**Background**

Schools teaching first programming want a robot that does a visible job. We sell to them from a catalogue and need a small ESP32 programmable truck car with a tipping bed. Pupils build it in class, then program it on a table. It should look like a truck.

**Goals**

- Drive at 0.5 m/s or more, and turn on the spot.
- Carry 100 g spread over the bed, tip it under program control to at least 35 degrees, and bring the bed back down.
- Give at least 40 x 50 mm of bed inside, with walls 12 mm high.
- Follow a line of 20 mm black tape, and measure the distance to an obstacle between 5 cm and 1 m.
- Take commands by infrared handset, Wi-Fi and voice.
- Run for a 40-minute lesson and recharge from USB-C.
- Let pupils build the body with ordinary hand tools and no glue.

**Constraints**

- Volume: 2,000 a year.
- Size with the bed down: at most 150 mm long, 100 mm wide and 90 mm high, to fit the classroom storage trays.
- Mass: at most 300 g, empty.
- A hand pressing 20 N on the middle of the bed must not break anything.
- Use is indoors, on tables and smooth floors.
- Our add-on I2C sensors have four-way plugs of 2 mm pitch. They must plug in from outside without taking anything apart.
- Teachers must be able to change the batteries. A cell put in backwards must do no harm, and one switch must stop everything.
- Parts and making together should cost no more than 40 US dollars. Money for tooling is limited.

---

**What the truck has to push and lift**

At the brief's limits the truck weighs 300 g and carries 100 g. If it speeds up at 2 m/s², that takes 0.4 x 2 = 0.8 N, and rolling adds about 0.03 x 0.4 x 9.81 = 0.12 N. On two driven wheels of 22 mm radius this is 0.92 / 2 x 22 = 10 N mm each. That is the size of an N20 gearmotor: 10 N mm steady and 40 at its peak. At 2,080 degrees a second the wheel runs at 36.3 rad/s x 0.022 m = 0.8 m/s.

Turning on the spot settles the drive. Steered front wheels can't do it, so I use two driven wheels and a ball castor 51 mm behind them.

**The circuit board is the chassis**

The obvious layout is a base plate with a controller board on top. It loses on height and on cost. The stock N20 wheel puts the axle 22 mm up, and the 10 mm high motor lies on the board, so the board's top is at 17 mm and its underside at 15.4. The cell cover below is 13.1 mm deep, which leaves 2.3 mm over the floor. A 2.5 mm base plate in that stack would touch the floor. So the 1.6 mm FR4 board carries motors, castor, sensors and cells itself, and the line and distance sensors need no wiring.

The same height picks the cells. An 18 mm lithium cell can't go under a board at 15.4 mm. Two 10440 cells in series, in 12 mm high AAA holders, can. Shoulders in the holders keep a reversed cell 0.7 mm off its contact.

**Two motors in 100 mm of width**

Each motor is 29.6 mm long from gearbox face to the back of its encoder. Back to back, with 5.8 mm between them, their faces stand 65 mm apart. Wheels wholly outside them would make 65 + 2 x 18 = 101 mm, too wide, so each tyre stands partly inside its wheel arch and the gearbox reaches 3.5 mm into the hollow hub. That gives 89 mm over the tyres.

The stock motor bracket has its ears beside the gearbox, where the tyre now is. I draw a saddle with ears further inboard, 3.3 mm clear of the tyre. It is moulded in ABS because it needs a shaped channel and nut pockets, and 4,000 a year will carry a small tool.

**A bed that lies loose on its arm**

The bed hinges 58.8 mm behind the axle. A load of 100 g in its middle, 32 mm ahead of the hinge, gives 31 N mm, and the bed itself about 7. A servo on the hinge could lift that. But a pupil who lifts the bed by hand would then turn the servo's gears backwards. So the bed lies loose on an arm, which pushes up under the floor and lets the bed's weight bring it down.

The arm meets the floor 38.9 mm ahead of the hinge, so it carries 38 / 38.9 = 0.98 N. At 36 mm from the servo's axis that is 35 N mm, and a little more with friction, against 50 steady and 127 at stall for a 9 g servo. A swing of 75 degrees brings the arm's top edge 41.6 mm above the servo's axis and the bed to about 41 degrees. If the bed is thrown further, heels on its sides meet the rear pillar at 45 degrees, so the empty bed falls back on to the arm.

The servo sits in a cross plate between the side plates. The plate's top edge lies 0.3 mm under the bed floor, so a hand on the lowered bed presses on the plate once the arm has given way by 0.3 mm. The weakest place is the strip over the servo's window, 1.9 mm deep and 23.2 long. It takes about half of the 20 N: 10.4 x 23.2 / 12 = 20 N mm on a section modulus of 1.5 mm³, or 13 MPa. If all 20 N fall on the strip's middle, it is 20 x 23.2 / 8 = 58 N mm, or 39 MPa. Acrylic breaks at about 70.

**Plates that hold each other**

A moulded body would need several large tools, which 2,000 a year and the cost aim don't support. Twelve plates of 2.5 mm black acrylic are laser-cut with no tool at all, and windows and flames cost only cutting time. Tabs, mostly 10 mm long, sit in slots with 0.25 mm of play. Two 55 mm brass pillars and four M3 screws pull the side plates together over board, cab and cross plate, and two more screws hold the bed together.

Acrylic cracks under a hard-driven screw. The M3 screws therefore have a locking patch and are only seated and turned 15 degrees further, which is 0.5 x 15 / 360 = 0.02 mm of draw.

The hinge needs no pins: two ears of the bed floor, 2.8 x 2.5 mm, turn in 4.2 mm holes.

The second moulding is the cell cover. It runs forward as a skid, for this reason: I estimate the centre of mass 10 mm behind the axle and 31 mm up, so the castor lifts at 9.81 x 10 / 31 = 3.2 m/s². The controller ramps at 2. A harder stop dips the nose about 7 degrees on to the skid, before the line sensors touch.

**Sensors, ports and leads**

Four reflective sensors look down from under the nose, 9.2 mm above the floor. The inner pair stands 11.2 mm apart, so both see a 20 mm line; the outer pair, 48.6 mm apart, finds bends and crossings. The ultrasonic module and infrared receiver look out through one opening in the cab front, and two lamps shine up behind it. The I2C sockets face outward under the board's rear tabs, through notches in the side plates.

Each motor has a six-wire lead to a socket on the board. The servo's lead crosses under the bed, and its spare length is coiled and tied to the cross plate. No cable crosses a moving joint.

**Building and repair**

The board comes soldered. Motors, saddles, castor and ultrasonic module go on to it; the servo with its arm, the bed and the cab are put together separately. The right side plate then lies flat with its pillars, and board, cab, cross plate and bed are set into it. The left plate closes over the tabs on its side. Wheels, cells and cover come last.

The arm goes on at the nearest spline tooth with the servo held at its bed-down angle. With 21 teeth the error is at most 9 degrees, which the controller trims out.

**Check against the brief**

- Speed 0.5 m/s: met by calculation, 0.8. Turning on the spot: met.
- 100 g tipped to 35 degrees: met, about 41, with the load spread. Heaped 50 mm ahead of the hinge, it asks about 52 N mm before friction, just over the servo's steady 50 but under half its stall. The emptied bed comes down by its own weight.
- Bed 40 x 50 x 12 mm: met, 44.8 x 59 x 15.5. Two nuts stand 1.9 mm out of the floor near the front corners.
- Line following, distance, infrared, Wi-Fi and voice: fitted, to be tested. The sensors' height over the line matters most.
- 40 minutes: to be tested. With about 0.18 A idle and 0.125 A a motor, 0.35 / 0.43 gives 49 minutes without the servo.
- USB-C charging: provided, at 0.18 A. The truck must be switched off, as it draws about as much when idle.
- Hand tools, no glue: met. The plates stay loose until the left side plate is on, and changing the servo means taking it off again.
- Size: met, 130 x 89 x 81 mm. Mass: about 230 g by estimate, to be weighed.
- 20 N on the bed: missed with the bed raised. Just after lift-off the hand puts 20 x 32 / 38.9 x 36 = 590 N mm on the servo, against 127 at stall, and forces its gears backwards, which can strip them. The lift needs a slipping clutch or a sprung arm before release; neither is in the model yet. With the bed down: to be tested. The cross plate holds, at 39 MPa at worst, but saddles and motor shafts aren't worked out, nor whether the arm gives 0.3 mm without harm to the servo; it is half a degree at the output.
- Smooth floors: met, but 2.3 mm of clearance rules out carpet and door sills.
- Add-on sensors: one four-way JST PH socket of 2 mm pitch each side. Whether the buyer's plugs fit isn't shown by the pitch alone: the buyer has to name their type, and any other type means changing the sockets.
- Cells: changed by taking off three screws; a reversed one closes no circuit. One slide switch cuts every drive.
- Cost: not costed. Tool-free plates, stock motors and wheels, only two moulds, and a board that is also the chassis serve it.

design.py (build123d, millimetres) builds the pieces and their assembly, and ends with product, the parts list, where each made piece names the folder of its shop programs. Its other words: bodies: what moves as one, the first standing still; joins: how the copies of a body hold; joints: a tree, each at 0 in the pose drawn; stops: copies that meet at the end of a range; followers: pushed along until they touch; rolls: how it runs on the floor; cables: drawn only; order: each copy with the way it comes from, and how far; show: about six seconds of the product at work; along: threaded on before the wire is fixed; in_place: wound, tied or threaded where it sits; carries: the load of its use; yearly: how many are made in a year; spec: the ratings, loads, sizes and flows of such a product; drives: what moves each axis; tools: tool points with their payload. Part 1 of 2:

FILE: design.py
"""Programmable tipper truck robot: acrylic plates round one control board, two driven wheels, a servo-tipped bed.

x runs to the driver's left, y to the tail; the axle lies over the origin.
"""
import math

from build123d import *


# Plates, tabs and screw holes
T = 2.5  # black cast acrylic; set to the measured sheet for each batch
PLAY = 0.25  # of a tab in its slot
TAB = 10
LEAD_IN = 0.4  # chamfer on the tip of a tab
INSIDE = 55  # between the side plates: the length of the pillars
HALF = INSIDE / 2
M3_HOLE, M2_HOLE = 3.2, 2.2
M3_NUT_AF, M3_NUT_H, M2_NUT_AF, M2_NUT_H = 5.5, 2.4, 4, 1.6  # ISO 4032
M3_SCREW_L, PILLAR_THREAD = 8, 8

# Wheels: the stock wheel of the N20 gearmotor
WHEEL_R, TYRE_W, TRACK = 22, 18, 71
AXLE_Z = WHEEL_R
RIM_R, RIM_W, RIM_WALL = 13.8, 13, 1.5
RIDGE_R, RIDGE_W, RIDGE_FILLET = 14.8, 8, 0.4  # keeps the tyre's beads apart
WEB_T, DISH, DISH_R, HUB_EYE_D, HUB_EYE_H = 1.8, 0.4, 10.8, 6, 0.2
HUB_BOSS_D, HUB_LEAD_IN = 6, 0.3
HUB_SEAT = 0.03  # the straight bore is this much under the shaft
HUB_GRIP, HUB_BEAD_L = 0.2, 0.8  # and so much at a bead on the tips of two fingers, which bend about 1 %
SLIT_W, SLIT_R = 0.7, 5
GROOVES, GROOVE_W, GROOVE_BOW, GROOVE_DEEP, CENTRE_RIB, TREAD_PHASE = 20, 2.4, 1.4, 1.2, 0.8, 3
TYRE_WALL, BEAD_R = 2.4, RIM_R - 0.4  # the beads are stretched 3 % on to the rim
DRAFT = 1

# Side plate, as (y, z)
NOSE_Y, BUMPER_Y, TAIL_Y = -57, -51.2, 73.3
SILL_Z, DECK_Z, CAB_Z = 14, 61.7, 81
CAB_BACK_Y, CAB_R = -6.7, 5
SIDE_OUTLINE = [  # y, z, corner radius
    (BUMPER_Y, SILL_Z, 4), (67.6, SILL_Z, 3), (TAIL_Y, 35, 3), (TAIL_Y, 49.8, 2), (68.1, 57, 1), (62.6, 57, 0.5),
    (59.6, DECK_Z, 1), (CAB_BACK_Y, DECK_Z, 0), (CAB_BACK_Y, CAB_Z, CAB_R), (-42.2, CAB_Z, 1), (NOSE_Y, 63.5, 2),
    (NOSE_Y, 52.5, 3), (BUMPER_Y, 46.3, 1)]
ARCH_R = 24.8
WINDOW_Z0, WINDOW_Z1, WINDOW_SILL_Z = 54.5, 77.7, 56.1
DOOR_WINDOW = [(BUMPER_Y, WINDOW_SILL_Z, 0.3), (-26.9, WINDOW_SILL_Z, 1), (-26.9, WINDOW_Z1, 1), (-39.8, WINDOW_Z1, 1), (BUMPER_Y, 64.2, 1)]
SILL_NOTCHES, SILL_NOTCH_Y, SILL_NOTCH_PITCH, SILL_NOTCH_W = 7, -49.1, 3.25, 1.7
REAR_WINDOW_Y0, REAR_WINDOW_Y1 = -24.2, -14.1
VENTS, VENT_Y, VENT_PITCH, VENT_W, VENT_LEAN, VENT_Z0, VENT_Z1 = 13, -4.6, 4.8, 2.2, 3.4, 54.3, 59.2
HALF_VENT = [(-6.6, 55), (-3.6, VENT_Z1), (-6.2, VENT_Z1), (-6.6, 58.6)]
# Slits as rings of points; a pair in the list is an arc through the first point to the second.
# Each is 1.6 to 2.8 wide at its root, where the beam pierces, and 0.3 to 0.4 at its tip
FENDER_SLIT = [(-43, 43.5), (-39, 42.6), [(-28, 48.1), (-12.2, 51.3)], (-12.2, 51.7), [(-28, 49.9), (-43, 43.5)]]
WAIST_SLIT = [(-6.4, 50), (-3, 50), (4, 50.7), (49.5, 51.6), (49.5, 51.9), (-4.4, 51.9)]
UPPER_FLAME = [(28.3, 41.2), (45, 42.8), [(37.5, 40), (31, 36.1)], (41, 33), [(55, 38.7), (69.5, 41.1)], (69.5, 41.4),
               [(55, 40), (40.6, 34.6)], (34.6, 36.5), [(44, 41.2), (54.3, 43.6)], (54.3, 43.9), [(41, 43.4), (28.3, 41.5)]]
LOWER_FLAME = [(32.8, 24), (35.8, 24), [(45, 31.4), (57, 35.9)], (57, 36.2), [(44.5, 32.3), (32.8, 24)]]
TAIL_LAMP = [(68.7, 49.6), (71, 49.6), (66.3, 55.5), (64, 55.5)]
TAIL_SLOTS, TAIL_SLOT_AT, TAIL_SLOT_STEP, TAIL_SLOT_SIZE = 3, (65, 18.4), (1, 3.5), (3, 1.8)
CABLE_HOLE_AT, CABLE_HOLE_D = (29.6, 29.9), 9.6
PILLARS = [(-25.5, 42.6), (58.4, 33.1)]

# Cab
FRONT_Y, FRONT_TAB_Z = -45.3, 33.3  # inner face of the cab front
REAR_Y, REAR_TAB_Z = -10.4, 55.3  # inner face of the cab's rear wall
REAR_Z0 = 48
ROOF_Z = 75.8
ROOF_TAB_OUT = 1.5  # behind the rear wall
LUG_OUT, LUG_H = 1.5, 2.5  # the cab front bears on the sloping frame of each door window, and so keeps hold of the roof
(FRAME_Y1, FRAME_Z1, _), (FRAME_Y0, FRAME_Z0, _) = DOOR_WINDOW[-2:]
LUG_TOP = FRAME_Z0 + (FRONT_Y - T - FRAME_Y0) * (FRAME_Z1 - FRAME_Z0) / (FRAME_Y1 - FRAME_Y0) - PLAY
SONAR_Z, CAN_PITCH, CAN_D, CAN_L = 35, 26, 16, 12
OPENING_W, OPENING_H, LAMP_SLOT_Z0, LAMP_SLOT_Z1 = 47.2, 18, 19.5, 24.3
GRILLE = [(66.5, 18.4), (58.7, 16.3)]  # height of a slot, place of its round end
SHORT_GRILLE = (62.6, 10.6)  # between those two, on the left only
SHORT_EYE_D = 3.5  # smaller than the other round ends, to leave a web of 1 to each long slot
GRILLE_W, GRILLE_EYE_D, GRILLE_WEB = 2.3, 4.5, 1.3
CHEVRON_Z0, CHEVRON_Z1, CHEVRON_HALF, CHEVRON_W = 55, 72.5, 7.7, 2.7

# Bed
HINGE_Y, HINGE_HOLE, EAR_W, EAR_OUT = 58.8, 4.2, 2.8, 1.6  # the hole is 0.45 over the ear's diagonal
FLOOR_Z, FLOOR_Y0, FLOOR_Y1 = 51, -5, 68.7
HINGE_Z = FLOOR_Z + T / 2
BED_HALF = 22.4  # inside; the bed's screw heads clear the side plates by 0.6
BED_Y0, BED_Y1, BED_Z0, BED_Z1 = -7, 56.5, 48, 69
BED_NOTCH_Y0, BED_NOTCH_Y1 = 14.2, 32
BED_TAB_Y, BED_SCREW_Y = 42.5, 4.5
BED_WALL_TAB, BED_WALL_TAB_Z = 6.7, 61.7
NUT_SLOT_IN, SCREW_SLOT_L = 2.5, 6.5  # from the floor's edge
NUT_RELIEF_R = 0.6  # at the loaded corners of the nut's slot
BED_SHAKE = 0.3  # each way between the side plates
TIP = 45  # here the heels of the bed sides meet the rear pillar; the arm gives 41 at most, and the bed falls back by its weight
PILLAR_FLAT = 30  # the pillar's upper rear flat looks so far above the level
HEEL_H, HEEL_R = 3, 0.5  # at its tip

# Cross plate, servo (9 g micro servo) and arm
CROSS_Y, CROSS_TAB_Z = 23.6, 42.4  # front face
CROSS_Z0, CROSS_Z1 = 31, 50.7  # its top edge takes a hand's push on the bed off the servo
SERVO_X, SERVO_Z = 15.5, 42.5
SERVO_L, SERVO_W, SERVO_UP, SERVO_DOWN, SERVO_AXIS = 22.8, 12.2, 6.8, 15.9, 6.1
SERVO_EARS, SERVO_EAR_T, SERVO_HOLES, SERVO_COLLAR_D, SERVO_COLLAR_H = 32.3, 2.5, 27.8, 11.6, 4
SPLINE_D, SPLINE_H, SPLINE_TEETH, SPLINE_THREAD = 4.8, 3.2, 21, 5.5
HORN_HUB_D, HORN_REACH, HORN_T, HORN_SCREW_R = 7.2, 17, 1.5, 13  # the horn's hole there is drilled out for M2
SERVO_MID = SERVO_AXIS - SERVO_L / 2
SERVO_Y = CROSS_Y + 2 * T + SERVO_EAR_T  # underside of the ears; the spacer brings the arm 3.2 behind the front edge of the bed's notch
SERVO_PLAY = 0.4  # in its window
SPACER_L, SPACER_BAR = 33.6, 3.8
SERVO_TOP = SERVO_UP + SERVO_COLLAR_H
HORN_TOP = SERVO_TOP + SPLINE_H + 1.2
SERVO_LEAD_Z = 4 - SERVO_DOWN
SERVO_WIRE_D, SERVO_WIRE_PITCH = 1.1, 1.2
SERVO_LEAD_TOP = 47.4  # where the lead crosses under the bed
COIL_X, COIL_Z, COIL_A, COIL_B, COIL_QUARTERS = -16.8, 43.5, 9.6, 13, 11  # the spare lead lies in an oval coil behind the cross plate
TIE_W, TIE_T, TIE_HEAD, TIE_SLOT = 2.5, 1, (4.7, 5, 3.6), (3.5, 2)  # cable tie 2.5 x 100
TIE_ROOM = (T + 3 * SERVO_WIRE_PITCH + 0.2, 3 * SERVO_WIRE_PITCH + 0.8)  # round the web between its slots and three turns of the coil
ARM_L, ARM_R = 36, 6.3
LIFT = 75  # the arm stops short of the left bed nut
ARM_REST = math.degrees(math.asin((FLOOR_Z - SERVO_Z - ARM_R) / ARM_L))  # the bed lies on the arm

# Gearmotor (N20 with encoder) and its saddle
MOTOR_W, MOTOR_H, GEARBOX_L, MOTOR_CAN_L, MOTOR_CAP_L = 12, 10, 9, 14, 1
GEARBOX_PLATES = [(0, 1), (5.2, 0.8), (8.2, 0.8)]  # depth behind the face, thickness
SHAFT_D, SHAFT_FLAT, SHAFT_L, SHAFT_SHOULDER = 3, 2.5, 9.3, 1  # lengths from the gearbox's face
MOTOR_X = TRACK / 2 + RIM_W / 2 - DISH + HUB_EYE_H - SHAFT_L  # the gearbox's face: the shaft ends flush with the hub
HUB_BOSS_L = SHAFT_L - SHAFT_SHOULDER - HUB_EYE_H  # the boss ends at the shoulder of the shaft's flat
MOTOR_BACK = GEARBOX_L + MOTOR_CAN_L + MOTOR_CAP_L
ENCODER_AT, ENCODER_T, ENCODER_TOP = MOTOR_BACK + 0.8, 1, 11.5  # its board behind the face; its socket's mouth over the axis
SADDLE_X0, SADDLE_WALL, SADDLE_LIP, SADDLE_LIP_H = 16, 1.5, 1, 1.4
SADDLE_SCREW_X, SADDLE_SCREW_Y, SADDLE_EAR_D, SADDLE_EAR_H, SADDLE_SEAT = 19.7, 10.2, 7, 3, 1.6
SADDLE_PLAY = 0.1  # each side of the gearbox
SADDLE_NUT_PLAY = 0.1  # across the flats of an ISO 4032 M2 nut in its pocket
SADDLE_SQUEEZE = 0.3  # the channel is so much lower than the motor; drawn before the screws flex the ears down on to the board

# Chassis board
BOARD_T = 1.6
BOARD_TOP = AXLE_Z - MOTOR_H / 2
BOARD_Z = BOARD_TOP - BOARD_T
BOARD_HALF, BOARD_Y0 = HALF - PLAY, -44.8
BOARD_Y1 = 64
BOARD_TABS = [(-30.9, 7, 3.4), (50.1, 19, 15.4)]  # y, length, mouth of the side plate's notch under it
WHEEL_BAY_X, WHEEL_BAY_Y, TONGUE_X, TONGUE_Y = 25.5, 24, 31.5, 7.5
PITCH = 2.54
LAMP_X, LAMP_Y = 13, -39.5
RECEIVER_Y = -40.5
MIC_AT, MIC_PINS = (-15.5, -32.8), 1.9
SONAR_SIZE = (45, 20)  # the board of an HC-SR04
SONAR_Y = FRONT_Y + 10  # front face of the module's board
SONAR_PINS_Y, SOCKET_H = SONAR_Y - 1.25, 8.5
LINE_X, LINE_Y, LINE_SIZE, LINE_PINS = (-24.3, -5.6, 5.6, 24.3), -31.2, (4.9, 6.4, 6.2), (PITCH, 2.8)
PORT_X, PORT_Y, PORT_SIZE, PORT_PITCH = 29.4, BOARD_TABS[1][0], (11.9, 6, 5.2), 2  # JST PH, four ways
ZH_PITCH, ZH_SOCKET, ZH_PLUG, ZH_DEEP = 1.5, (10.5, 3.5, 4.5), (9, 2.3, 5.5), 3.5  # JST ZH, six ways
MOTOR_SOCKET_X, MOTOR_SOCKET_Y = 8.5, 9.6
SERVO_HEADER_AT, SERVO_PLUG_H = (-18.6, 45), 14  # lengthwise
HOLDER_Y, HOLDER_SIZE, HOLDER_PINS, HOLDER_WALL = (19.3, 32.8), (50, 13, 12), 44.7, 1.2  # AAA holder for a board
CELL_D, CELL_L, CELL_UP = 10.3, 44.3, 6.45  # 10440
USB_AT, SWITCH_AT = (20.5, 60.6), (-20.5, 61.2)  # Type-C and power switch at the open tail
MODULE_AT = (0, BOARD_Y1 - 6.3)  # ESP32-WROOM-32E: its antenna stands out beyond the board
CASTOR_Y, CASTOR_BALL, CASTOR_HOLES, CASTOR_FLANGE_T = 51, 12, 26, 3
HEADER_PIN, HEADER_H, HEADER_MATE = 0.64, 2.5, 6  # a 2.54 mm pin header: square pin, spacer, mating length
CONTACT_SIDE, CONTACT_Z0 = 1.4, 0.8  # the crimped sleeves in the servo's plug
PLUG_GRIP = 0.02  # a socket is this much under its plug
PIN_OUT = 1.2  # of a soldered pin beyond the board

# Cell cover: a tub under the board, with a keel that runs forward as a skid
COVER_WALL, COVER_FLOOR, COVER_PLAY = 1.2, 1, 0.2  # the floor under the holders, and the play round them
COVER_R = 0.5  # inside corners
COVER_DEEP = HOLDER_SIZE[2] + COVER_PLAY / 2 + COVER_FLOOR
HOLDERS_Y0, HOLDERS_Y1 = HOLDER_Y[0] - HOLDER_SIZE[1] / 2 - COVER_PLAY, HOLDER_Y[1] + HOLDER_SIZE[1] / 2 + COVER_PLAY
COVER_RAMP_Y0, COVER_RAMP_Y1 = -4, 11  # the tub's sloping front, at the board and at the floor
KEEL_W, KEEL_Y, SKID_Y, SKID_RISE, SKID_R = 14, -27, -20.5, 5.5, 4  # the line sensors lie above the line from skid to bumper
COVER_FRONT_SCREW, COVER_REAR_SCREW = (0, -5.5), (13.2, 44.2)
COVER_SEAT, COVER_EAR_D, COVER_HOLE, COVER_WELL_D = 1.4, 6, 2.4, 4.6
SOLDER_NUT, SOLDER_NUT_SPIGOT, SOLDER_NUT_HOLE = (4.35, 2), (2.8, 1.4), 3  # Wuerth WA-SMSI M2: diameter and height

ABOVE = (Align.CENTER, Align.CENTER, Align.MIN)
BELOW = (Align.CENTER, Align.CENTER, Align.MAX)
SIDES = (1, -1)  # left, right


def row(count, pitch):
    return [(k - (count - 1) / 2) * pitch for k in range(count)]


def rounded(corners):
    """A polygon through (u, v, radius)."""
    with BuildSketch() as shape:
        with BuildLine():
            Polyline([c[:2] for c in corners], close=True)
        make_face()
        for u, v, radius in corners:
            if radius:
                fillet(shape.vertices().sort_by_distance((u, v, 0))[0], radius)
    return shape.sketch


def slit(ring):
    """A face bounded by lines to single points and arcs through pairs."""
    with BuildSketch() as shape:
        with BuildLine():
            here = ring[0]
            for step in ring[1:]:
                here = (ThreePointArc(here, *step) if isinstance(step, list) else Line(here, step)) @ 1
            if (here - Vector(ring[0])).length > 0.01:
                Line(here, ring[0])
        make_face()
    return shape.sketch


def tabs(length, width):
    """A strip across a plate whose two ends stand out as tabs."""
    with BuildSketch() as strip:
        Rectangle(length, width)
        chamfer(strip.vertices(), LEAD_IN)
    return strip.sketch


# Acrylic plates lie flat, drawn in the two coordinates of the plane in which they stand

def make_side_plate():
    with BuildPart() as plate:
        with BuildSketch() as face:
            add(rounded(SIDE_OUTLINE))
            with Locations((0, AXLE_Z)):
                Circle(ARCH_R, mode=Mode.SUBTRACT)
            fillet([v for v in face.vertices() if abs(v.Y - SILL_Z) < 0.01 and abs(v.X) < ARCH_R], 2)
            for y, length, mouth in BOARD_TABS:  # the board's tab slides into a T-shaped notch
                with Locations((y, BOARD_Z + BOARD_T / 2)):
                    Rectangle(length + PLAY, BOARD_T + PLAY, mode=Mode.SUBTRACT)
                with Locations((y, SILL_Z)):
                    Rectangle(mouth, 2 * (BOARD_Z - SILL_Z), mode=Mode.SUBTRACT)
                fillet([v for v in face.vertices() if abs(v.Y - SILL_Z) < 0.01 and abs(abs(v.X - y) - mouth / 2) < 0.01], 0.8)
            with Locations((FRONT_Y - T / 2, FRONT_TAB_Z), (REAR_Y + T / 2, REAR_TAB_Z), (CROSS_Y + T / 2, CROSS_TAB_Z)):
                Rectangle(T + PLAY, TAB + PLAY, mode=Mode.SUBTRACT)
            with Locations(*PILLARS):
                Circle(M3_HOLE / 2, mode=Mode.SUBTRACT)
            with Locations((HINGE_Y, HINGE_Z)):
                Circle(HINGE_HOLE / 2, mode=Mode.SUBTRACT)
            with Locations(CABLE_HOLE_AT):
                Circle(CABLE_HOLE_D / 2, mode=Mode.SUBTRACT)
            # cab windows; the door's has a toothed sill
            add(rounded(DOOR_WINDOW), mode=Mode.SUBTRACT)
            with Locations(*[(SILL_NOTCH_Y + k * SILL_NOTCH_PITCH, WINDOW_SILL_Z) for k in range(SILL_NOTCHES)]):
                RectangleRounded(SILL_NOTCH_W, 2 * (WINDOW_SILL_Z - WINDOW_Z0), 0.3, mode=Mode.SUBTRACT)
            with Locations((REAR_WINDOW_Y0, WINDOW_Z0)):
                RectangleRounded(REAR_WINDOW_Y1 - REAR_WINDOW_Y0, WINDOW_Z1 - WINDOW_Z0, 1, align=Align.MIN, mode=Mode.SUBTRACT)
            # slanted vents, slits and tail lamps
            vent = slit([(0, VENT_Z0), (VENT_W, VENT_Z0), (VENT_W + VENT_LEAN, VENT_Z1), (VENT_LEAN, VENT_Z1)])
            with Locations(*[(VENT_Y + k * VENT_PITCH, 0) for k in range(VENTS)]):
                add(vent, mode=Mode.SUBTRACT)
            for ring in (HALF_VENT, FENDER_SLIT, WAIST_SLIT, UPPER_FLAME, LOWER_FLAME, TAIL_LAMP):
                add(slit(ring), mode=Mode.SUBTRACT)
            with Locations(*[Vector(TAIL_SLOT_AT) + Vector(TAIL_SLOT_STEP) * k for k in range(TAIL_SLOTS)]):
                RectangleRounded(*TAIL_SLOT_SIZE, 0.4, mode=Mode.SUBTRACT)
        extrude(amount=T)
    return plate.part


def cab_wall(bottom, tab_z):
    """What the cab's front and rear wall share: round shoulders, a tab each side and the slot for the roof."""
    with BuildSketch() as face:
        add(rounded([(-HALF, bottom, 0.5), (HALF, bottom, 0.5), (HALF, CAB_Z, CAB_R), (-HALF, CAB_Z, CAB_R)]))
        with Locations((0, tab_z)):
            add(tabs(INSIDE + 2 * T, TAB))
        with Locations((0, ROOF_Z + T / 2)):
            Rectangle(TAB + PLAY, T + PLAY, mode=Mode.SUBTRACT)
    return face.sketch


def opening(side):
    """One end of the sensor opening, from below: round the lamp slot, back round a bead, and round a can."""
    x, low = (OPENING_W - OPENING_H) / 2, SONAR_Z - OPENING_H / 2
    turn = lambda z0, z1, way: [(side * (x + way * (z1 - z0) / 2), (z0 + z1) / 2), (side * x, z1)]
    return [(side * x, LAMP_SLOT_Z0), turn(LAMP_SLOT_Z0, LAMP_SLOT_Z1, 1), turn(LAMP_SLOT_Z1, low, -1), turn(low, low + OPENING_H, 1)]


CHEVRON_SLOPE = CHEVRON_HALF / (CHEVRON_Z1 - CHEVRON_Z0)


def grille_slot(z, eye, eye_d=GRILLE_EYE_D):
    """From the chevron's flank out to a round end."""
    low, high = z - GRILLE_W / 2, z + GRILLE_W / 2
    flank = lambda height: ((CHEVRON_Z1 - height) * CHEVRON_SLOPE + GRILLE_WEB, height)
    with BuildSketch() as slot:
        Polygon(flank(low), (eye, low), (eye, high), flank(high), align=None)
        with Locations((eye, z)):
            Circle(eye_d / 2)
    return slot.sketch


def make_cab_front():
    with BuildPart() as plate:
        with BuildSketch() as face:
            add(cab_wall(BOARD_TOP, FRONT_TAB_Z))
            with Locations((0, LUG_TOP - LUG_H / 2)):
                add(tabs(INSIDE + 2 * LUG_OUT, LUG_H))
            # one opening for the ultrasonic cans, the lamps and the infrared receiver
            for side in SIDES:
                add(slit([(0, LAMP_SLOT_Z0), *opening(side), (0, SONAR_Z + OPENING_H / 2)]), mode=Mode.SUBTRACT)
            with BuildSketch(mode=Mode.SUBTRACT):
                Polygon((0, CHEVRON_Z1), (0, CHEVRON_Z1 - CHEVRON_W / CHEVRON_SLOPE), (CHEVRON_HALF - CHEVRON_W, CHEVRON_Z0), (CHEVRON_HALF, CHEVRON_Z0), align=None)
                for z, eye in GRILLE:
                    add(grille_slot(z, eye))
                mirror(about=Plane.YZ)
                add(grille_slot(*SHORT_GRILLE, SHORT_EYE_D))
        extrude(face.sketch, amount=T)
    return plate.part


def make_cab_rear_wall():
    with BuildPart() as plate:
        extrude(cab_wall(REAR_Z0, REAR_TAB_Z), amount=T)
    return plate.part


def make_cab_roof():
    with BuildPart() as plate:
        with BuildSketch():
            RectangleRounded(INSIDE, REAR_Y - FRONT_Y, 0.5)
            with Locations((0, ROOF_TAB_OUT / 2)):
                add(tabs(REAR_Y - FRONT_Y + 2 * T + ROOF_TAB_OUT, TAB), rotation=90)
        extrude(amount=T)
    return plate.part


TIE_SLOTS = [(COIL_X, COIL_Z + z) for z in row(2, TIE_ROOM[1] + TIE_SLOT[1])]


def make_cross_plate():
    with BuildPart() as plate:
        with BuildSketch():
            with Locations((0, (CROSS_Z0 + CROSS_Z1) / 2)):
                RectangleRounded(INSIDE, CROSS_Z1 - CROSS_Z0, 1)
            with Locations((0, CROSS_TAB_Z)):
                add(tabs(INSIDE + 2 * T, TAB))
            with Locations((SERVO_X + SERVO_MID, SERVO_Z)):  # window and holes of a 9 g micro servo
                RectangleRounded(SERVO_L + SERVO_PLAY, SERVO_W + SERVO_PLAY, 0.4, mode=Mode.SUBTRACT)
                with GridLocations(SERVO_HOLES, 0, 2, 1):
                    Circle(M2_HOLE / 2, mode=Mode.SUBTRACT)
            with Locations(*TIE_SLOTS):
                RectangleRounded(*TIE_SLOT, 0.4, mode=Mode.SUBTRACT)
        extrude(amount=T)
    return plate.part


def make_servo_spacer():
    """A fork between the cross plate and the servo's ears."""
    with BuildPart() as spacer:
        with BuildSketch():
            with Locations((0, -SPACER_BAR / 2)):
                RectangleRounded(SPACER_L, SERVO_W + SPACER_BAR, 1)
            with Locations((0, -(SERVO_W + SERVO_PLAY) / 2)):
                RectangleRounded(SERVO_L + SERVO_PLAY, 2 * SERVO_W, 0.4, align=(Align.CENTER, Align.MIN), mode=Mode.SUBTRACT)
            with GridLocations(SERVO_HOLES, 0, 2, 1):
                Circle(M2_HOLE / 2, mode=Mode.SUBTRACT)
        extrude(amount=T)
    return spacer.part


def make_lifting_arm():
    with BuildPart() as arm:
        with BuildSketch():
            with Locations((ARM_L / 2, 0)):
                SlotCenterToCenter(ARM_L, 2 * ARM_R)
            Circle((HORN_HUB_D + PLAY) / 2, mode=Mode.SUBTRACT)  # pilots on the horn's hub
            with Locations((HORN_SCREW_R, 0)):
                Circle(M2_HOLE / 2, mode=Mode.SUBTRACT)
        extrude(amount=T)
    return arm.part


def make_bed_floor():
    tail_y = BED_Y1 + PLAY
    with BuildPart() as plate:
        with BuildSketch():
            add(rounded([(-BED_HALF, FLOOR_Y0, 1), (BED_HALF, FLOOR_Y0, 1), (BED_HALF, tail_y, 0), (-BED_HALF, tail_y, 0)]))
            with Locations((0, (tail_y + FLOOR_Y1) / 2)):  # the tail's shoulders keep the bed between the side plates
                RectangleRounded(INSIDE - 2 * BED_SHAKE, FLOOR_Y1 - tail_y, 0.5)
            with Locations((0, HINGE_Y)):  # the two ears are the hinge pins
                add(tabs(INSIDE + 2 * (T + EAR_OUT), EAR_W))
            with Locations((0, BED_TAB_Y)):
                add(tabs(2 * (BED_HALF + T), TAB))
            with Locations((0, BED_SCREW_Y)):  # a cross-shaped slot each side takes an M3 screw and its nut
                with GridLocations(2 * BED_HALF, 0, 2, 1):
                    Rectangle(2 * SCREW_SLOT_L, M3_HOLE, mode=Mode.SUBTRACT)
                with GridLocations(2 * (BED_HALF - NUT_SLOT_IN) - M3_NUT_H - PLAY, 0, 2, 1):
                    Rectangle(M3_NUT_H + PLAY, M3_NUT_AF + PLAY, mode=Mode.SUBTRACT)
                with GridLocations(2 * (BED_HALF - NUT_SLOT_IN - NUT_RELIEF_R), M3_NUT_AF + PLAY, 2, 2):
                    Circle(NUT_RELIEF_R, mode=Mode.SUBTRACT)
        extrude(amount=T)
    return plate.part


def heel():
    """The corners of the bed side's heel, which reaches back under the floor."""
    hinge, pillar = Vector(HINGE_Y, HINGE_Z), Vector(PILLARS[1])
    flat, sole = (Vector(1, 0).rotate(Axis.Z, angle) for angle in (PILLAR_FLAT, PILLAR_FLAT + TIP))
    reach = (pillar - hinge).dot(flat) + M3_NUT_AF / 2 + hinge.dot(sole)
    root_y, tip_z = (reach - BED_Z0 * sole.Y) / sole.X, (reach - TAIL_Y * sole.X) / sole.Y
    under_floor = FLOOR_Z - PLAY / 2
    return [(root_y, BED_Z0, 5), (TAIL_Y, tip_z, HEEL_R), (TAIL_Y, tip_z + HEEL_H, 1), (FLOOR_Y1 - 1, under_floor, 1), (BED_Y1, under_floor, PLAY)]


def make_bed_side():
    with BuildPart() as plate:
        with BuildSketch():
            # the notch in the lower edge clears the arm, the cross plate and the servo's ear
            add(rounded([(BED_Y0, BED_Z0, 4), (BED_NOTCH_Y0, BED_Z0, 1), (BED_NOTCH_Y0, FLOOR_Z, 0), (BED_NOTCH_Y1, FLOOR_Z, 0),
                         (BED_NOTCH_Y1, BED_Z0, 1), *heel(), (BED_Y1, BED_Z1, 1), (BED_Y0, BED_Z1, 1)]))
            with Locations((BED_TAB_Y, HINGE_Z)):
                Rectangle(TAB + PLAY, T + PLAY, mode=Mode.SUBTRACT)
            with Locations((FLOOR_Y0 + T / 2, BED_WALL_TAB_Z)):
                Rectangle(T + PLAY, BED_WALL_TAB + PLAY, mode=Mode.SUBTRACT)
            with Locations((BED_SCREW_Y, HINGE_Z)):
                Circle(M3_HOLE / 2, mode=Mode.SUBTRACT)
        extrude(amount=T)
    return plate.part


def make_bed_front_wall():
    with BuildPart() as plate:
        with BuildSketch():
            with Locations((0, (FLOOR_Z + T + BED_Z1) / 2)):
                RectangleRounded(2 * BED_HALF, BED_Z1 - FLOOR_Z - T, 0.5)
            with Locations((0, BED_WALL_TAB_Z)):
                add(tabs(2 * (BED_HALF + T), BED_WALL_TAB))
        extrude(amount=T)
    return plate.part


# Bought wheel: z is the axle, pointing outward from the tyre's middle plane

def lean(height):
    return height * math.tan(math.radians(DRAFT))


def hub_blank():
    """The hub's outside: a drum with a ridge, and a dished face."""
    end, ridge = RIM_W / 2, RIDGE_W / 2
    half = [(RIDGE_R - lean(ridge), ridge, RIDGE_FILLET), (RIM_R, ridge, RIDGE_FILLET), (RIM_R - lean(end - ridge), end, 0.3)]
    with BuildPart() as blank:
        with BuildSketch(Plane.XZ):
            add(rounded([(0, -end, 0), *[(r, -z, f) for r, z, f in half[::-1]], (RIDGE_R, 0, 0), *half,
                         (RIM_R - RIM_WALL, end, 0), (DISH_R, end - DISH, 0),
                         (HUB_EYE_D / 2 + HUB_EYE_H, end - DISH, 0), (HUB_EYE_D / 2, end - DISH + HUB_EYE_H, 0), (0, end - DISH + HUB_EYE_H, 0)]))
        revolve(axis=Axis.Z)
    return blank.part


def flatted(over):
    """The section of the N20's 3 mm flatted shaft, so much larger across."""
    with BuildSketch() as section:
        Circle((SHAFT_D + over) / 2)
        with Locations((SHAFT_D / 2 - SHAFT_FLAT - over / 2, 0)):
            Rectangle(SHAFT_D, 2 * SHAFT_D, align=(Align.MAX, Align.CENTER), mode=Mode.SUBTRACT)
    return section.sketch


def hub_bore():
    """The straight seat guides the shaft and its flat carries the torque; the bead at its end grips."""
    face = RIM_W / 2 - DISH + HUB_EYE_H
    bead = face - HUB_EYE_H - HUB_BOSS_L + HUB_LEAD_IN + HUB_BEAD_L
    with BuildPart() as bore:
        with BuildSketch(Plane.XY.offset(bead)) as seat:
            add(flatted(-HUB_SEAT))
        extrude(amount=face - bead)
        extrude(seat.sketch, amount=-HUB_BEAD_L - HUB_LEAD_IN, taper=math.degrees(math.atan((HUB_GRIP - HUB_SEAT) / 2 / HUB_BEAD_L)))
    return bore.part


def make_hub():
    face = RIM_W / 2 - DISH
    web, boss, room_r = face - WEB_T, face - HUB_BOSS_L, RIM_R - RIM_WALL
    with BuildPart() as hub:
        add(hub_blank())
        with BuildSketch(Plane.XZ):  # the gearbox reaches into the hollow back
            add(rounded([(0, -RIM_W / 2, 0), (room_r, -RIM_W / 2, 0), (room_r - lean(web + RIM_W / 2), web, 0.8), (HUB_BOSS_D / 2, web, 0.6),
                         (HUB_BOSS_D / 2 - lean(web - boss), boss, 0.3), (0, boss, 0)]))
        revolve(axis=Axis.Z, mode=Mode.SUBTRACT)
        add(hub_bore(), mode=Mode.SUBTRACT)
        with BuildSketch(Plane.XY.offset(boss)):  # one slit runs through to the face
            with Locations((SLIT_R / 2, 0)):
                SlotOverall(SLIT_R, SLIT_W)
        extrude(amount=HUB_BOSS_L + HUB_EYE_H, mode=Mode.SUBTRACT)
        with BuildSketch(Plane.XY.offset(boss)):  # the other ends at the web, and parts the boss into two fingers
            Rectangle(SLIT_R, SLIT_W, align=(Align.MAX, Align.CENTER))
        extrude(amount=web - boss, mode=Mode.SUBTRACT)
        with BuildSketch(Plane.XY.offset(boss)):  # lead-in for the shaft
            add(flatted(2 * HUB_LEAD_IN - HUB_GRIP))
        extrude(amount=HUB_LEAD_IN + 0.1, taper=45, mode=Mode.SUBTRACT)
    return hub.part


def tyre_blank(under=0):
    """The tyre's outside, filled to the axis; under: so far below the tread."""
    r, w = WHEEL_R - under, TYRE_W / 2
    half = [(r - 0.35, w - 0.5, 3.4 - under), (RIM_R + 2.4, w + 0.05 + under, 5), (RIM_R, w - 0.6 + under, 0.8), (RIM_R, RIM_W / 2, 0), (0, RIM_W / 2, 0)]
    with BuildPart() as blank:
        with BuildSketch(Plane.XZ):
            add(rounded([*[(a, -z, f) for a, z, f in half[::-1]], (r + 0.05, 0, 30), *half]))
        revolve(axis=Axis.Z)
    return blank.part


def tyre_room():
    """The hollow between the tyre's beads."""
    bead, wall, crown = RIDGE_W / 2, TYRE_W / 2 - TYRE_WALL - 0.2, WHEEL_R - TYRE_WALL - 0.4
    half = [(crown, wall, 2.2), (RIDGE_R + 1.2, wall, 0.8), (RIDGE_R, bead, 0), (BEAD_R, bead, RIDGE_FILLET),
            (BEAD_R, RIM_W / 2 - 0.8, 0), (RIM_R, RIM_W / 2, 0), (0, RIM_W / 2, 0)]
    with BuildPart() as room:
        with BuildSketch(Plane.XZ):
            add(rounded([*[(a, -z, f) for a, z, f in half[::-1]], *half]))
        revolve(axis=Axis.Z)
    return room.part


def tread_grooves():
    """Two rows of bowed grooves, which meet in an S at a thin centre rib."""
    z0, z1, w = CENTRE_RIB / 2, TYRE_W / 2 + 0.5, GROOVE_W / 2
    with BuildPart() as groove:
        with BuildSketch(Plane.YZ.offset(RIM_R + 4)):
            add(slit([(0.2 - w, z0), (0.2 + w, z0), [(GROOVE_BOW + w, z1 / 2), (0.4 + w, z1)], (0.4 - w, z1), [(GROOVE_BOW - w, z1 / 2), (0.2 - w, z0)]]))
        extrude(amount=WHEEL_R - RIM_R)
        add(tyre_blank(GROOVE_DEEP), mode=Mode.SUBTRACT)
    return [Rot(0, 0, k * 360 / GROOVES) * Rot(flip, 0, 0) * groove.part for k in range(GROOVES) for flip in (0, 180)]


def make_tyre():
    grooves = tread_grooves()
    with BuildPart() as tyre:
        add(tyre_blank())
        add(tyre_room(), mode=Mode.SUBTRACT)
        add(grooves, mode=Mode.SUBTRACT)
    return tyre.part


# Motor saddle: it stands on z = 0, with x and y as on the left side of the truck

SADDLE_X1 = MOTOR_X + SADDLE_PLAY + SADDLE_LIP + lean(MOTOR_H + SADDLE_WALL)
SADDLE_ROOF = MOTOR_H - SADDLE_SQUEEZE
SADDLE_GAP = MOTOR_W / 2 + SADDLE_PLAY + lean(MOTOR_H)


def saddle_blank():
    """The saddle's outside: a hood with two ears."""
    with BuildPart() as blank:
        with BuildSketch():
            with Locations(((SADDLE_X0 + SADDLE_X1) / 2, 0)):
                Rectangle(SADDLE_X1 - SADDLE_X0, 2 * (SADDLE_GAP + SADDLE_WALL))
        extrude(amount=SADDLE_ROOF + SADDLE_WALL, taper=DRAFT)
        fillet(blank.edges().group_by(Axis.Z)[-1].filter_by(Axis.X), 2)
        with BuildSketch():
            with Locations((SADDLE_SCREW_X, 0)):
                SlotCenterToCenter(2 * SADDLE_SCREW_Y, SADDLE_EAR_D, rotation=90)
        extrude(amount=SADDLE_EAR_H, taper=DRAFT)
    return blank.part


def saddle_room():
    """The channel for the N20 motor: square over the gearbox, narrower over the can, and low under the lip."""
    back, front = MOTOR_X - GEARBOX_L - SADDLE_PLAY, MOTOR_X + SADDLE_PLAY
    wall = lambda z: SADDLE_GAP - lean(z)
    shoulder_z = SADDLE_ROOF - 1.8
    with BuildPart() as room:
        with BuildSketch(Plane.YZ.offset(SADDLE_X0 - 1)):
            half = [(wall(0), 0), (wall(shoulder_z), shoulder_z), (MOTOR_W / 2 - 1.7, SADDLE_ROOF)]
            Polygon(*half, *[(-y, z) for y, z in half[::-1]], align=None)
        extrude(amount=back - SADDLE_X0 + 1)
        for x0, x1, top in ((back, front, SADDLE_ROOF), (front, SADDLE_X1 + 1, SADDLE_ROOF - SADDLE_LIP_H)):
            with BuildSketch(Plane.YZ.offset(x0)):
                add(rounded([(wall(0), 0, 0), (wall(top), top, 0.5), (-wall(top), top, 0.5), (-wall(0), 0, 0)]))
            extrude(amount=x1 - x0)
    return room.part


def make_motor_saddle():
    screws = [(SADDLE_SCREW_X, s * SADDLE_SCREW_Y) for s in SIDES]
    with BuildPart() as saddle:
        add(saddle_blank())
        add(saddle_room(), mode=Mode.SUBTRACT)
        with BuildSketch(Plane.XY.offset(SADDLE_SEAT)):  # pockets that keep the M2 nuts from turning
            with Locations(*screws):
                RegularPolygon((M2_NUT_AF + SADDLE_NUT_PLAY) / 2, 6, major_radius=False)
        extrude(amount=SADDLE_EAR_H, taper=-DRAFT, mode=Mode.SUBTRACT)
        with Locations(*screws):
            Cylinder(M2_HOLE / 2, SADDLE_SEAT, align=ABOVE, mode=Mode.SUBTRACT)
    return saddle.part


# Cell cover: its rim is z = 0 and its floor lies toward +z, with y as in the truck

COVER_SCREWS = [COVER_FRONT_SCREW, *[(s * COVER_REAR_SCREW[0], COVER_REAR_SCREW[1]) for s in SIDES]]
COVER_Y1 = HOLDERS_Y1 + COVER_WALL + lean(COVER_DEEP - 2 * COVER_WALL)


def hull(width, profile, inset, edge_r):
    """A side profile of (y, z, corner radius), so wide at the rim and narrowing by the draft; inset: so far under that surface."""
    with BuildPart() as body:
        with BuildSketch(Plane.YZ):
            add(rounded(profile))
            if inset:
                offset(amount=-inset, kind=Kind.INTERSECTION)
        extrude(amount=width, both=True)
        with BuildSketch(Plane.XZ):
            Trapezoid(width - 2 * inset, COVER_DEEP + 1, 90 - DRAFT, align=(Align.CENTER, Align.MIN))
        extrude(amount=BOARD_Y1, both=True, mode=Mode.INTERSECT)
        flanks = body.faces().sort_by(Axis.X)
        fillet([edge for flank in (flanks[0], flanks[-1]) for edge in flank.edges() if edge.center().Z > 0], edge_r)
    return body.part


def cover_hulls(inset=0):
    """Tub and keel; their profiles begin beyond the rim, so that the hollow is open."""
    beyond, deep = -2 * COVER_WALL, COVER_DEEP
    ramp = (COVER_RAMP_Y1 - COVER_RAMP_Y0) / deep
    tub = [(COVER_RAMP_Y0 + beyond * ramp, beyond, 0), (COVER_Y1 - lean(beyond), beyond, 0), (COVER_Y1 - lean(deep), deep, COVER_WALL + 0.1), (COVER_RAMP_Y1, deep, SKID_R)]
    keel = [(KEEL_Y + lean(beyond), beyond, 0), (HOLDERS_Y0 + 3 * COVER_WALL, beyond, 0), (HOLDERS_Y0 + 3 * COVER_WALL, deep, 0),
            (SKID_Y, deep, SKID_R), (KEEL_Y + lean(deep - SKID_RISE), deep - SKID_RISE, SKID_R)]
    return [hull(2 * WHEEL_BAY_X, tub, inset, COVER_R), hull(KEEL_W, keel, inset, COVER_R + COVER_WALL - inset)]


def cover_blank():
    """The cover's outside, with its two ears and the well of the front screw."""
    with BuildPart() as blank:
        add(cover_hulls())
        with BuildSketch():
            with Locations(*COVER_SCREWS[1:]):
                Circle(COVER_EAR_D / 2)
                Rectangle(COVER_EAR_D, COVER_REAR_SCREW[1] - COVER_Y1 + COVER_WALL / 2, align=(Align.CENTER, Align.MAX))
        extrude(amount=COVER_SEAT, taper=DRAFT)
        fillet(blank.edges(Select.NEW).filter_by(Axis.X).group_by(Axis.Z)[-1], COVER_R)
        with BuildSketch(Plane.XY.offset(COVER_SEAT)):
            with Locations(COVER_FRONT_SCREW):
                Circle(COVER_WELL_D / 2)
        extrude(amount=COVER_DEEP, taper=-DRAFT, mode=Mode.SUBTRACT)
        fillet(blank.edges(Select.LAST).sort_by(Axis.Z)[0], COVER_R / 2)
    return blank.part


def cover_room():
    """The hollow, less the tube round that well; the tub's ends are left open for the holders' own end walls."""
    with BuildPart() as room:
        add(cover_hulls(COVER_WALL))
        with BuildSketch(Plane.YZ):
            floor = COVER_DEEP - COVER_FLOOR
            add(rounded([(HOLDERS_Y0 - lean(floor), 0, 0), (HOLDERS_Y1 + lean(floor), 0, 0), (HOLDERS_Y1, floor, 0.3), (HOLDERS_Y0, floor, 0.3)]))
        extrude(amount=HALF, both=True)
        with BuildSketch():
            with Locations(COVER_FRONT_SCREW):
                Circle(COVER_WELL_D / 2 + COVER_WALL)
        extrude(amount=COVER_DEEP, taper=-DRAFT, mode=Mode.SUBTRACT)
        fillet(room.edges(Select.LAST).sort_by(Axis.Z)[-1], COVER_R)
    return room.part


def make_cell_cover():
    with BuildPart() as cover:
        add(cover_blank())
        add(cover_room(), mode=Mode.SUBTRACT)
        with Locations(*COVER_SCREWS):
            Cylinder(COVER_HOLE / 2, COVER_SEAT, align=ABOVE, mode=Mode.SUBTRACT)
    return cover.part


# Chassis board: its underside is z = 0

def board_outline():
    """The board's face, through (x, y, corner radius): two tabs a side, and a tongue under each gearbox that reaches into the hub."""
    ear = lambda y, length, _: [(BOARD_HALF, y - length / 2, 0.5), (HALF + T, y - length / 2, 0.3), (HALF + T, y + length / 2, 0.3), (BOARD_HALF, y + length / 2, 0.5)]
    half = [(BOARD_HALF, BOARD_Y0, 2), *ear(*BOARD_TABS[0]), (BOARD_HALF, -WHEEL_BAY_Y - 1, 0.5), (WHEEL_BAY_X, 1 - WHEEL_BAY_Y, 1),
            (WHEEL_BAY_X, -TONGUE_Y, 1), (TONGUE_X, -TONGUE_Y, 1), (TONGUE_X, TONGUE_Y, 1), (WHEEL_BAY_X, TONGUE_Y, 1),
            (WHEEL_BAY_X, WHEEL_BAY_Y - 1, 1), (BOARD_HALF, WHEEL_BAY_Y + 1, 0.5), *ear(*BOARD_TABS[1]), (BOARD_HALF, BOARD_Y1, 2)]
    return rounded(half + [(-x, y, r) for x, y, r in half[::-1]])


SADDLE_SCREWS = [(a * SADDLE_SCREW_X, b * SADDLE_SCREW_Y) for a in SIDES for b in SIDES]
CASTOR_SCREWS = [(s * CASTOR_HOLES / 2, CASTOR_Y) for s in SIDES]
PIN_HOLES = {  # plated holes by their drill; vias and the holes of the Type-C socket and the switch are in the copper's layout only
    1.0: [(x, SONAR_PINS_Y) for x in row(4, PITCH)] + [(SERVO_HEADER_AT[0], SERVO_HEADER_AT[1] + y) for y in row(3, PITCH)]
    + [(x, y) for x in row(2, HOLDER_PINS) for y in HOLDER_Y],
    0.9: [(x, RECEIVER_Y) for x in row(3, PITCH)],
    0.8: [(x + dx, LINE_Y + dy) for x in LINE_X for dx in row(2, LINE_PINS[0]) for dy in row(2, LINE_PINS[1])],
    0.7: [(s * MOTOR_SOCKET_X + x, MOTOR_SOCKET_Y) for s in SIDES for x in row(6, ZH_PITCH)] + [(MIC_AT[0] + x, MIC_AT[1]) for x in row(2, MIC_PINS)]}


def make_chassis_board():
    with BuildPart() as board:
        with BuildSketch():
            add(board_outline())
            with Locations(*SADDLE_SCREWS, *CASTOR_SCREWS):
                Circle(M2_HOLE / 2, mode=Mode.SUBTRACT)
            with Locations(*COVER_SCREWS):
                Circle(SOLDER_NUT_HOLE / 2, mode=Mode.SUBTRACT)
            for drill, places in PIN_HOLES.items():
                with Locations(*places):
                    Circle(drill / 2, mode=Mode.SUBTRACT)
        extrude(amount=BOARD_T)
    return board.part


# Bought gearmotor: the gearbox's face is z = 0, the shaft points to +z, the encoder's socket to +y

def motor_section():
    with BuildSketch() as section:
        Circle(MOTOR_W / 2)
        Rectangle(MOTOR_W + 1, MOTOR_H, mode=Mode.INTERSECT)
    return section.sketch


def make_gearbox():
    with BuildPart() as box:
        for depth, thick in GEARBOX_PLATES:
            with BuildSketch(Plane.XY.offset(-depth)):
                RectangleRounded(MOTOR_W, MOTOR_H, 0.6)
            extrude(amount=-thick)
        with Locations((4.5, -3.5), (-4.5, 3.5)):
            Cylinder(1.1, GEARBOX_L, align=BELOW)  # posts
        Cylinder(1.95, 0.6, align=ABOVE)  # output bush
        Cylinder(SHAFT_D / 2 + 0.03, 2, mode=Mode.SUBTRACT)
        with GridLocations(9, 0, 2, 1):
            Cylinder(0.8, 2, mode=Mode.SUBTRACT)  # two M1.6 threads, not used
    return box.part


def spur(radius, teeth):
    with BuildSketch() as gear:
        Polygon(*[Vector(radius - 0.3 * (k % 4 > 1), 0).rotate(Axis.Z, k * 90 / teeth) for k in range(4 * teeth)], align=None)
    return gear.sketch


def make_gear_train():
    """The gearbox's two lay shafts with their wheels."""
    with BuildPart() as train:
        for at, depths in (((2.9, 2.1), (3.1, 6.3)), ((-2.9, -2.1), (4.1, 7.2))):
            for depth, gap in zip(depths, zip(GEARBOX_PLATES, GEARBOX_PLATES[1:])):
                with Locations((*at, -sum(gap[0]))):
                    Cylinder(0.6, gap[1][0] - sum(gap[0]), align=BELOW)
                with BuildSketch(Plane.XY.offset(-depth)):
                    with Locations(at):
                        add(spur(2.7, 16))
                extrude(amount=-0.7)
    return train.part


def make_motor_shaft():
    with BuildPart() as shaft:
        with Locations((0, 0, -2.6)):
            Cylinder(SHAFT_D / 2, SHAFT_L + 2.6, align=ABOVE)
        chamfer(shaft.edges().sort_by(Axis.Z)[-1], 0.3)
        with Locations((SHAFT_D / 2 - SHAFT_FLAT, 0, SHAFT_SHOULDER)):
            Box(1, SHAFT_D, SHAFT_L, align=(Align.MAX, Align.CENTER, Align.MIN), mode=Mode.SUBTRACT)
        with BuildSketch(Plane.XY.offset(-1.1)):
            add(spur(2.9, 18))  # the last wheel
        extrude(amount=-1.5)
    return shaft.part


def make_motor_can():
    with BuildPart() as can:
        with BuildSketch(Plane.XY.offset(-GEARBOX_L)):
            add(motor_section())
        extrude(amount=-MOTOR_CAN_L)
    return can.part


def make_encoder():
    with BuildPart() as encoder:
        with BuildSketch(Plane.XY.offset(-MOTOR_BACK)):
            add(motor_section())  # the motor's end cap
        extrude(amount=MOTOR_CAP_L)
        with Locations((0, 0, -MOTOR_BACK)):
            Cylinder(2.5, ENCODER_AT - MOTOR_BACK, align=BELOW)  # rear bearing
            Cylinder(0.5, 5.5, align=BELOW)
            with GridLocations(7, 0, 2, 1):
                Box(0.3, 1.5, 2.4, align=BELOW)  # terminals
        with Locations((0, 0.2 - MOTOR_H / 2, -ENCODER_AT)):
            Box(MOTOR_W, MOTOR_H / 2 + ENCODER_TOP - 1, ENCODER_T, align=(Align.CENTER, Align.MIN, Align.MAX))
        with Locations((0, 0, -ENCODER_AT - ENCODER_T)):
            with PolarLocations(3.4, 2, start_angle=225, angular_range=180):
                Box(1.5, 2.9, 1, align=BELOW)  # Hall sensors, a quarter turn apart
            with Locations((0, 0, -1.4)):
                Cylinder(4.3, 2.4, align=BELOW)  # magnet disc, 7 pole pairs
    return encoder.part

def zh_key(under=0):
    """The section of a ZH plug, with the two ribs that key it."""
    with BuildSketch() as section:
        Rectangle(ZH_PLUG[0] - under, ZH_PLUG[1] - under)
        with Locations(*[(x, ZH_PLUG[1] / 2) for x in row(2, 6)]):
            Rectangle(0.8, 0.6)
    return section.sketch


def make_encoder_socket():
    with BuildPart() as socket:
        Box(*ZH_SOCKET, align=ABOVE)
        with BuildSketch(Plane.XY.offset(ZH_SOCKET[2])):
            add(zh_key(PLUG_GRIP))
        extrude(amount=-ZH_DEEP, mode=Mode.SUBTRACT)
    return socket.part


def make_motor_plug():
    with BuildPart() as plug:
        extrude(zh_key(), amount=ZH_PLUG[2])
        with Locations((0, 0, ZH_PLUG[2])):
            Box(ZH_SOCKET[0], ZH_PLUG[1] + 0.6, 0.8, align=BELOW)  # grip
            with GridLocations(ZH_PITCH, 0, 6, 1):
                Box(1, 1.2, 2, align=BELOW, mode=Mode.SUBTRACT)
    return plug.part


# Bought servo: the underside of its ears is z = 0, the output turns about z

def make_servo_case():
    with BuildPart() as case:
        with BuildSketch(Plane.XY.offset(-SERVO_DOWN)):
            with Locations((SERVO_MID, 0)):
                RectangleRounded(SERVO_L, SERVO_W, 0.6)
        extrude(amount=SERVO_DOWN + SERVO_UP)
        with BuildSketch():
            with Locations((SERVO_MID, 0)):
                RectangleRounded(SERVO_EARS, SERVO_W, 1)
                with GridLocations(SERVO_HOLES, 0, 2, 1):
                    Circle(M2_HOLE / 2, mode=Mode.SUBTRACT)
        extrude(amount=SERVO_EAR_T)
        with BuildSketch(Plane.XY.offset(SERVO_UP)):
            Circle(SERVO_COLLAR_D / 2)
            with Locations((-6.6, 0)):
                Circle(2.8)  # cover of the third gear
        extrude(amount=SERVO_COLLAR_H)
        with Locations((0, 0, SERVO_TOP)):
            Hole(SPLINE_D / 2 + 0.05, 3)
        with Locations((SERVO_AXIS, 0, SERVO_LEAD_Z)):
            Box(3, 3.9, 1.7, mode=Mode.SUBTRACT)  # where the lead comes out
    return case.part


def make_servo_output():
    with BuildPart() as output:
        with Locations((0, 0, SERVO_TOP - 3)):
            Cylinder(SPLINE_D / 2, 3.5, align=ABOVE)
        with BuildSketch(Plane.XY.offset(SERVO_TOP + 0.5)):
            add(spur(SPLINE_D / 2, SPLINE_TEETH))
        extrude(amount=SPLINE_H - 0.5)
        with Locations((0, 0, SERVO_TOP + SPLINE_H)):
            Hole(1, SPLINE_THREAD)
    return output.part


def make_servo_horn():
    with BuildPart() as horn:
        with Locations((0, 0, SERVO_TOP + 0.5)):
            Cylinder(HORN_HUB_D / 2, HORN_TOP - SERVO_TOP - 0.5, align=ABOVE)
        with BuildSketch(Plane.XY.offset(HORN_TOP)):
            Polygon((0, 3), (0, -3), (HORN_REACH - 2, -2), (HORN_REACH - 2, 2), align=None)
            with Locations((HORN_REACH - 2, 0)):
                Circle(2)
        extrude(amount=-HORN_T)
        with BuildSketch(Plane.XY.offset(SERVO_TOP)):
            add(spur(SPLINE_D / 2, SPLINE_TEETH))
        extrude(amount=SPLINE_H, mode=Mode.SUBTRACT)
        with Locations((0, 0, HORN_TOP), (HORN_SCREW_R, 0, HORN_TOP)):
            Hole(M2_HOLE / 2, HORN_T)
    return horn.part


# Bought parts on the board: each stands on z = 0, with its pins below.
# But for the servo's header, their metal pins are drawn in one with their bodies

def pins(places, d, up=0.0):
    with BuildPart() as legs:
        with Locations(*[(x, y, up) for x, y in places]):
            Cylinder(d / 2, up + BOARD_T + PIN_OUT, align=BELOW)
    return legs.part


def make_rgb_lamp():
    with BuildPart() as lamp:
        Box(5, 5, 1.6, align=ABOVE)
        with Locations((0, 0, 1.6)):
            Cone(1.7, 2, 0.3, align=BELOW, mode=Mode.SUBTRACT)
    return lamp.part


def make_infrared_receiver():
    with BuildPart() as receiver:
        with Locations((0, -0.5)):
            Box(5.4, 3.2, 7.8, align=ABOVE)
        with Locations((0, -1.7, 5)):
            Sphere(1.9, rotation=(0, 0, 90))  # lens
        add(pins([(x, 0) for x in row(3, PITCH)], 0.6))
    return receiver.part


def make_microphone():
    with BuildPart() as capsule:
        Cylinder(3, 2.7, align=ABOVE)
        fillet(capsule.edges().sort_by(Axis.Z)[-1], 0.3)
        with Locations((0, 0, 2.7)):
            Hole(2.5, 0.2)  # the cloth lies in here
        add(pins([(x, 0) for x in row(2, MIC_PINS)], 0.45))
    return capsule.part


def make_line_sensor():
    with BuildPart() as sensor:
        Box(*LINE_SIZE, align=ABOVE)
        with Locations(*[(0, y, LINE_SIZE[2]) for y in row(2, 3.1)]):
            Hole(1.3, 1)
        add(pins([(x, y) for x in row(2, LINE_PINS[0]) for y in row(2, LINE_PINS[1])], 0.55))
    return sensor.part


def make_port_socket():
    """Its mouth lies on y = 0 and looks to -y."""
    wide, deep, high = PORT_SIZE
    with BuildPart() as socket:
        Box(wide, deep, high, align=(Align.CENTER, Align.MIN, Align.MIN))
        with Locations((0, 0, 0.7)):
            Box(wide - 1.6, deep - 1.2, high - 1.3, align=(Align.CENTER, Align.MIN, Align.MIN), mode=Mode.SUBTRACT)
        with Locations(*[(x, 0, high - 0.6) for x in row(2, 6)]):  # keyways for the plug's ribs
            Box(1, deep - 1.2, 0.6, align=(Align.CENTER, Align.MIN, Align.CENTER), mode=Mode.SUBTRACT)
        with Locations(*[(x, 0.8, 2.2) for x in row(4, PORT_PITCH)]):
            Box(0.5, deep - 1, 0.5, align=(Align.CENTER, Align.MIN, Align.CENTER))
        with Locations(*[(x, deep, 0) for x in row(4, PORT_PITCH)]):
            Box(0.5, 2.6, 0.4, align=(Align.CENTER, Align.MIN, Align.MIN))  # solder tails
    return socket.part


def make_motor_socket():
    with BuildPart() as socket:
        add(make_encoder_socket())
        add(pins([(x, 0) for x in row(6, ZH_PITCH)], 0.5))
    return socket.part


def squares(count, side, z0, z1):
    """A row of square posts at a header's pitch."""
    with BuildPart() as posts:
        with Locations(*[(x, 0, z0) for x in row(count, PITCH)]):
            Box(side, side, z1 - z0, align=ABOVE)
    return posts.part


def make_sonar_socket():
    with BuildPart() as socket:
        Box(4 * PITCH, 2.5, SOCKET_H, align=ABOVE)
        add(squares(4, HEADER_PIN - PLUG_GRIP, SOCKET_H - HEADER_MATE - 0.5, SOCKET_H), mode=Mode.SUBTRACT)
        add(pins([(x, 0) for x in row(4, PITCH)], 0.7))
    return socket.part


def make_header_pin():
    return squares(1, HEADER_PIN, -BOARD_T - PIN_OUT, HEADER_H + HEADER_MATE)


def make_servo_header():
    with BuildPart() as header:
        Box(3 * PITCH, 2.5, HEADER_H, align=ABOVE)
        add(squares(3, HEADER_PIN, 0, HEADER_H), mode=Mode.SUBTRACT)
    return header.part


def make_plug_contact():
    with BuildPart() as sleeve:
        add(squares(1, CONTACT_SIDE, CONTACT_Z0, SERVO_PLUG_H))
        add(squares(1, HEADER_PIN - PLUG_GRIP, 0, HEADER_MATE + 0.5), mode=Mode.SUBTRACT)
    return sleeve.part


def make_servo_plug():
    with BuildPart() as plug:
        Box(3 * PITCH + 0.2, 2.6, SERVO_PLUG_H, align=ABOVE)
        chamfer(plug.edges().filter_by(Axis.Z).group_by(Axis.Y)[0], 0.6)  # the key of a JR plug
        add(squares(3, CONTACT_SIDE, CONTACT_Z0, SERVO_PLUG_H), mode=Mode.SUBTRACT)
        add(squares(3, HEADER_PIN + PLAY, 0, CONTACT_Z0), mode=Mode.SUBTRACT)
    return plug.part


def make_solder_nut():
    with BuildPart() as nut:
        Cylinder(SOLDER_NUT[0] / 2, SOLDER_NUT[1], align=ABOVE)
        Cylinder(SOLDER_NUT_SPIGOT[0] / 2, SOLDER_NUT_SPIGOT[1], align=BELOW)
        Hole(1)
    return nut.part


def make_cell_holder():
    long, wide, high = HOLDER_SIZE
    with BuildPart() as holder:
        Box(long, wide, high, align=ABOVE)
        with BuildSketch(Plane.YZ):  # the cradle's lips close over the cell's middle
            with Locations((0, CELL_UP)):
                Circle(CELL_D / 2)
                Rectangle(CELL_D - 0.6, high, align=(Align.CENTER, Align.MIN))
        extrude(amount=long / 2 - HOLDER_WALL, both=True, mode=Mode.SUBTRACT)
        with Locations((0, 0, 4)):
            Box(long / 2, wide, high, align=ABOVE, mode=Mode.SUBTRACT)  # room for fingers
        with Locations(*[(HOLDER_WALL - long / 2, y) for y in row(2, wide - 3.8)]):  # shoulders beside the plus contact keep a reversed cell 0.7 off it
            Box(1.3, 3.8, high, align=(Align.MIN, Align.CENTER, Align.MIN))
        add(pins([(x, 0) for x in row(2, HOLDER_PINS)], 0.8))
    return holder.part


CELL_PLUS = HOLDER_WALL + 0.6 - HOLDER_SIZE[0] / 2  # where the cell's button meets its contact


def make_cell_contacts():
    wall = HOLDER_SIZE[0] / 2 - HOLDER_WALL
    with BuildPart() as contacts:
        with BuildSketch(Plane.XY.offset(CELL_UP)):
            Polygon((-wall, 0), (CELL_PLUS, 0), (CELL_PLUS, 2), (-wall, 2.6), align=None)
            Polygon((wall, 3), (wall, 3.6), (CELL_PLUS + CELL_L - 0.3, 2.2), (CELL_PLUS + CELL_L - 0.3, 1.6), align=None)
        revolve(axis=Axis((0, 0, CELL_UP), (1, 0, 0)))
    return contacts.part


def make_cell():
    with BuildPart() as cell:
        Cylinder(CELL_D / 2, CELL_L - 1.2, align=ABOVE)
        chamfer(cell.edges().filter_by(GeomType.CIRCLE), 0.4)
        Cylinder(1.85, CELL_L, align=ABOVE)  # button
    return cell.part


# Bought ultrasonic module: the front of its board is z = 0, the cans' middle is the origin

def make_sonar_board():
    foot = BOARD_TOP + SOCKET_H - SONAR_Z
    with BuildPart() as module:
        with BuildSketch():
            RectangleRounded(*SONAR_SIZE, 1)
        extrude(amount=-BOARD_T)
        with Locations((0, 0, -BOARD_T)):
            Box(10, 4, 1.5, align=BELOW)  # its chip
        with Locations((0, foot, 0)):
            Box(4 * PITCH, 2.5, 2.5, align=(Align.CENTER, Align.MIN, Align.MIN))
        with Locations(*[(x, foot, SONAR_Y - SONAR_PINS_Y) for x in row(4, PITCH)]):
            Box(HEADER_PIN, HEADER_MATE, HEADER_PIN, align=(Align.CENTER, Align.MAX, Align.CENTER))
    return module.part


def make_sonar_can():
    r, mouth = CAN_D / 2, CAN_D / 2 - 1.6
    with BuildPart() as can:
        with BuildSketch(Plane.XZ):  # the radiating cone stands on the floor
            add(rounded([(0, 0, 0), (r, 0, 0), (r, CAN_L, 0.6), (mouth, CAN_L, 0), (mouth, CAN_L - 0.4, 0), (r - 0.5, CAN_L - 0.4, 0),
                         (r - 0.5, 3, 0), (1, 3, 0), (1, 5, 0), (3.8, 7, 0), (3.5, 7, 0), (0, 5.3, 0)]))
        revolve(axis=Axis.Z)
    return can.part


def make_sonar_mesh():
    pitch, r = 0.9, CAN_D / 2 - 0.5
    with BuildPart() as mesh:
        with BuildSketch(Plane.XY.offset(CAN_L - 0.4)):
            Circle(r)
            with Locations(*[(x, y) for x in row(14, pitch) for y in row(14, pitch) if math.hypot(x, y) < r - 1.2]):
                Rectangle(0.6, 0.6, mode=Mode.SUBTRACT)
        extrude(amount=-0.25)
    return mesh.part


# Bought ball castor: its flange lies under z = 0

def make_castor_housing():
    centre, cup_r = CASTOR_BALL / 2 - BOARD_Z, CASTOR_BALL / 2 + 1.5
    with BuildPart() as housing:
        with BuildSketch():
            SlotCenterToCenter(CASTOR_HOLES, 6)
            with GridLocations(CASTOR_HOLES, 0, 2, 1):
                Circle(M2_HOLE / 2, mode=Mode.SUBTRACT)
        extrude(amount=-CASTOR_FLANGE_T)
        Cylinder(cup_r, 2.5 - centre, align=BELOW)
        chamfer(housing.edges().group_by(Axis.Z)[0], 1)
        with Locations((0, 0, centre)):
            Sphere(CASTOR_BALL / 2 + 0.05, mode=Mode.SUBTRACT)
    return housing.part
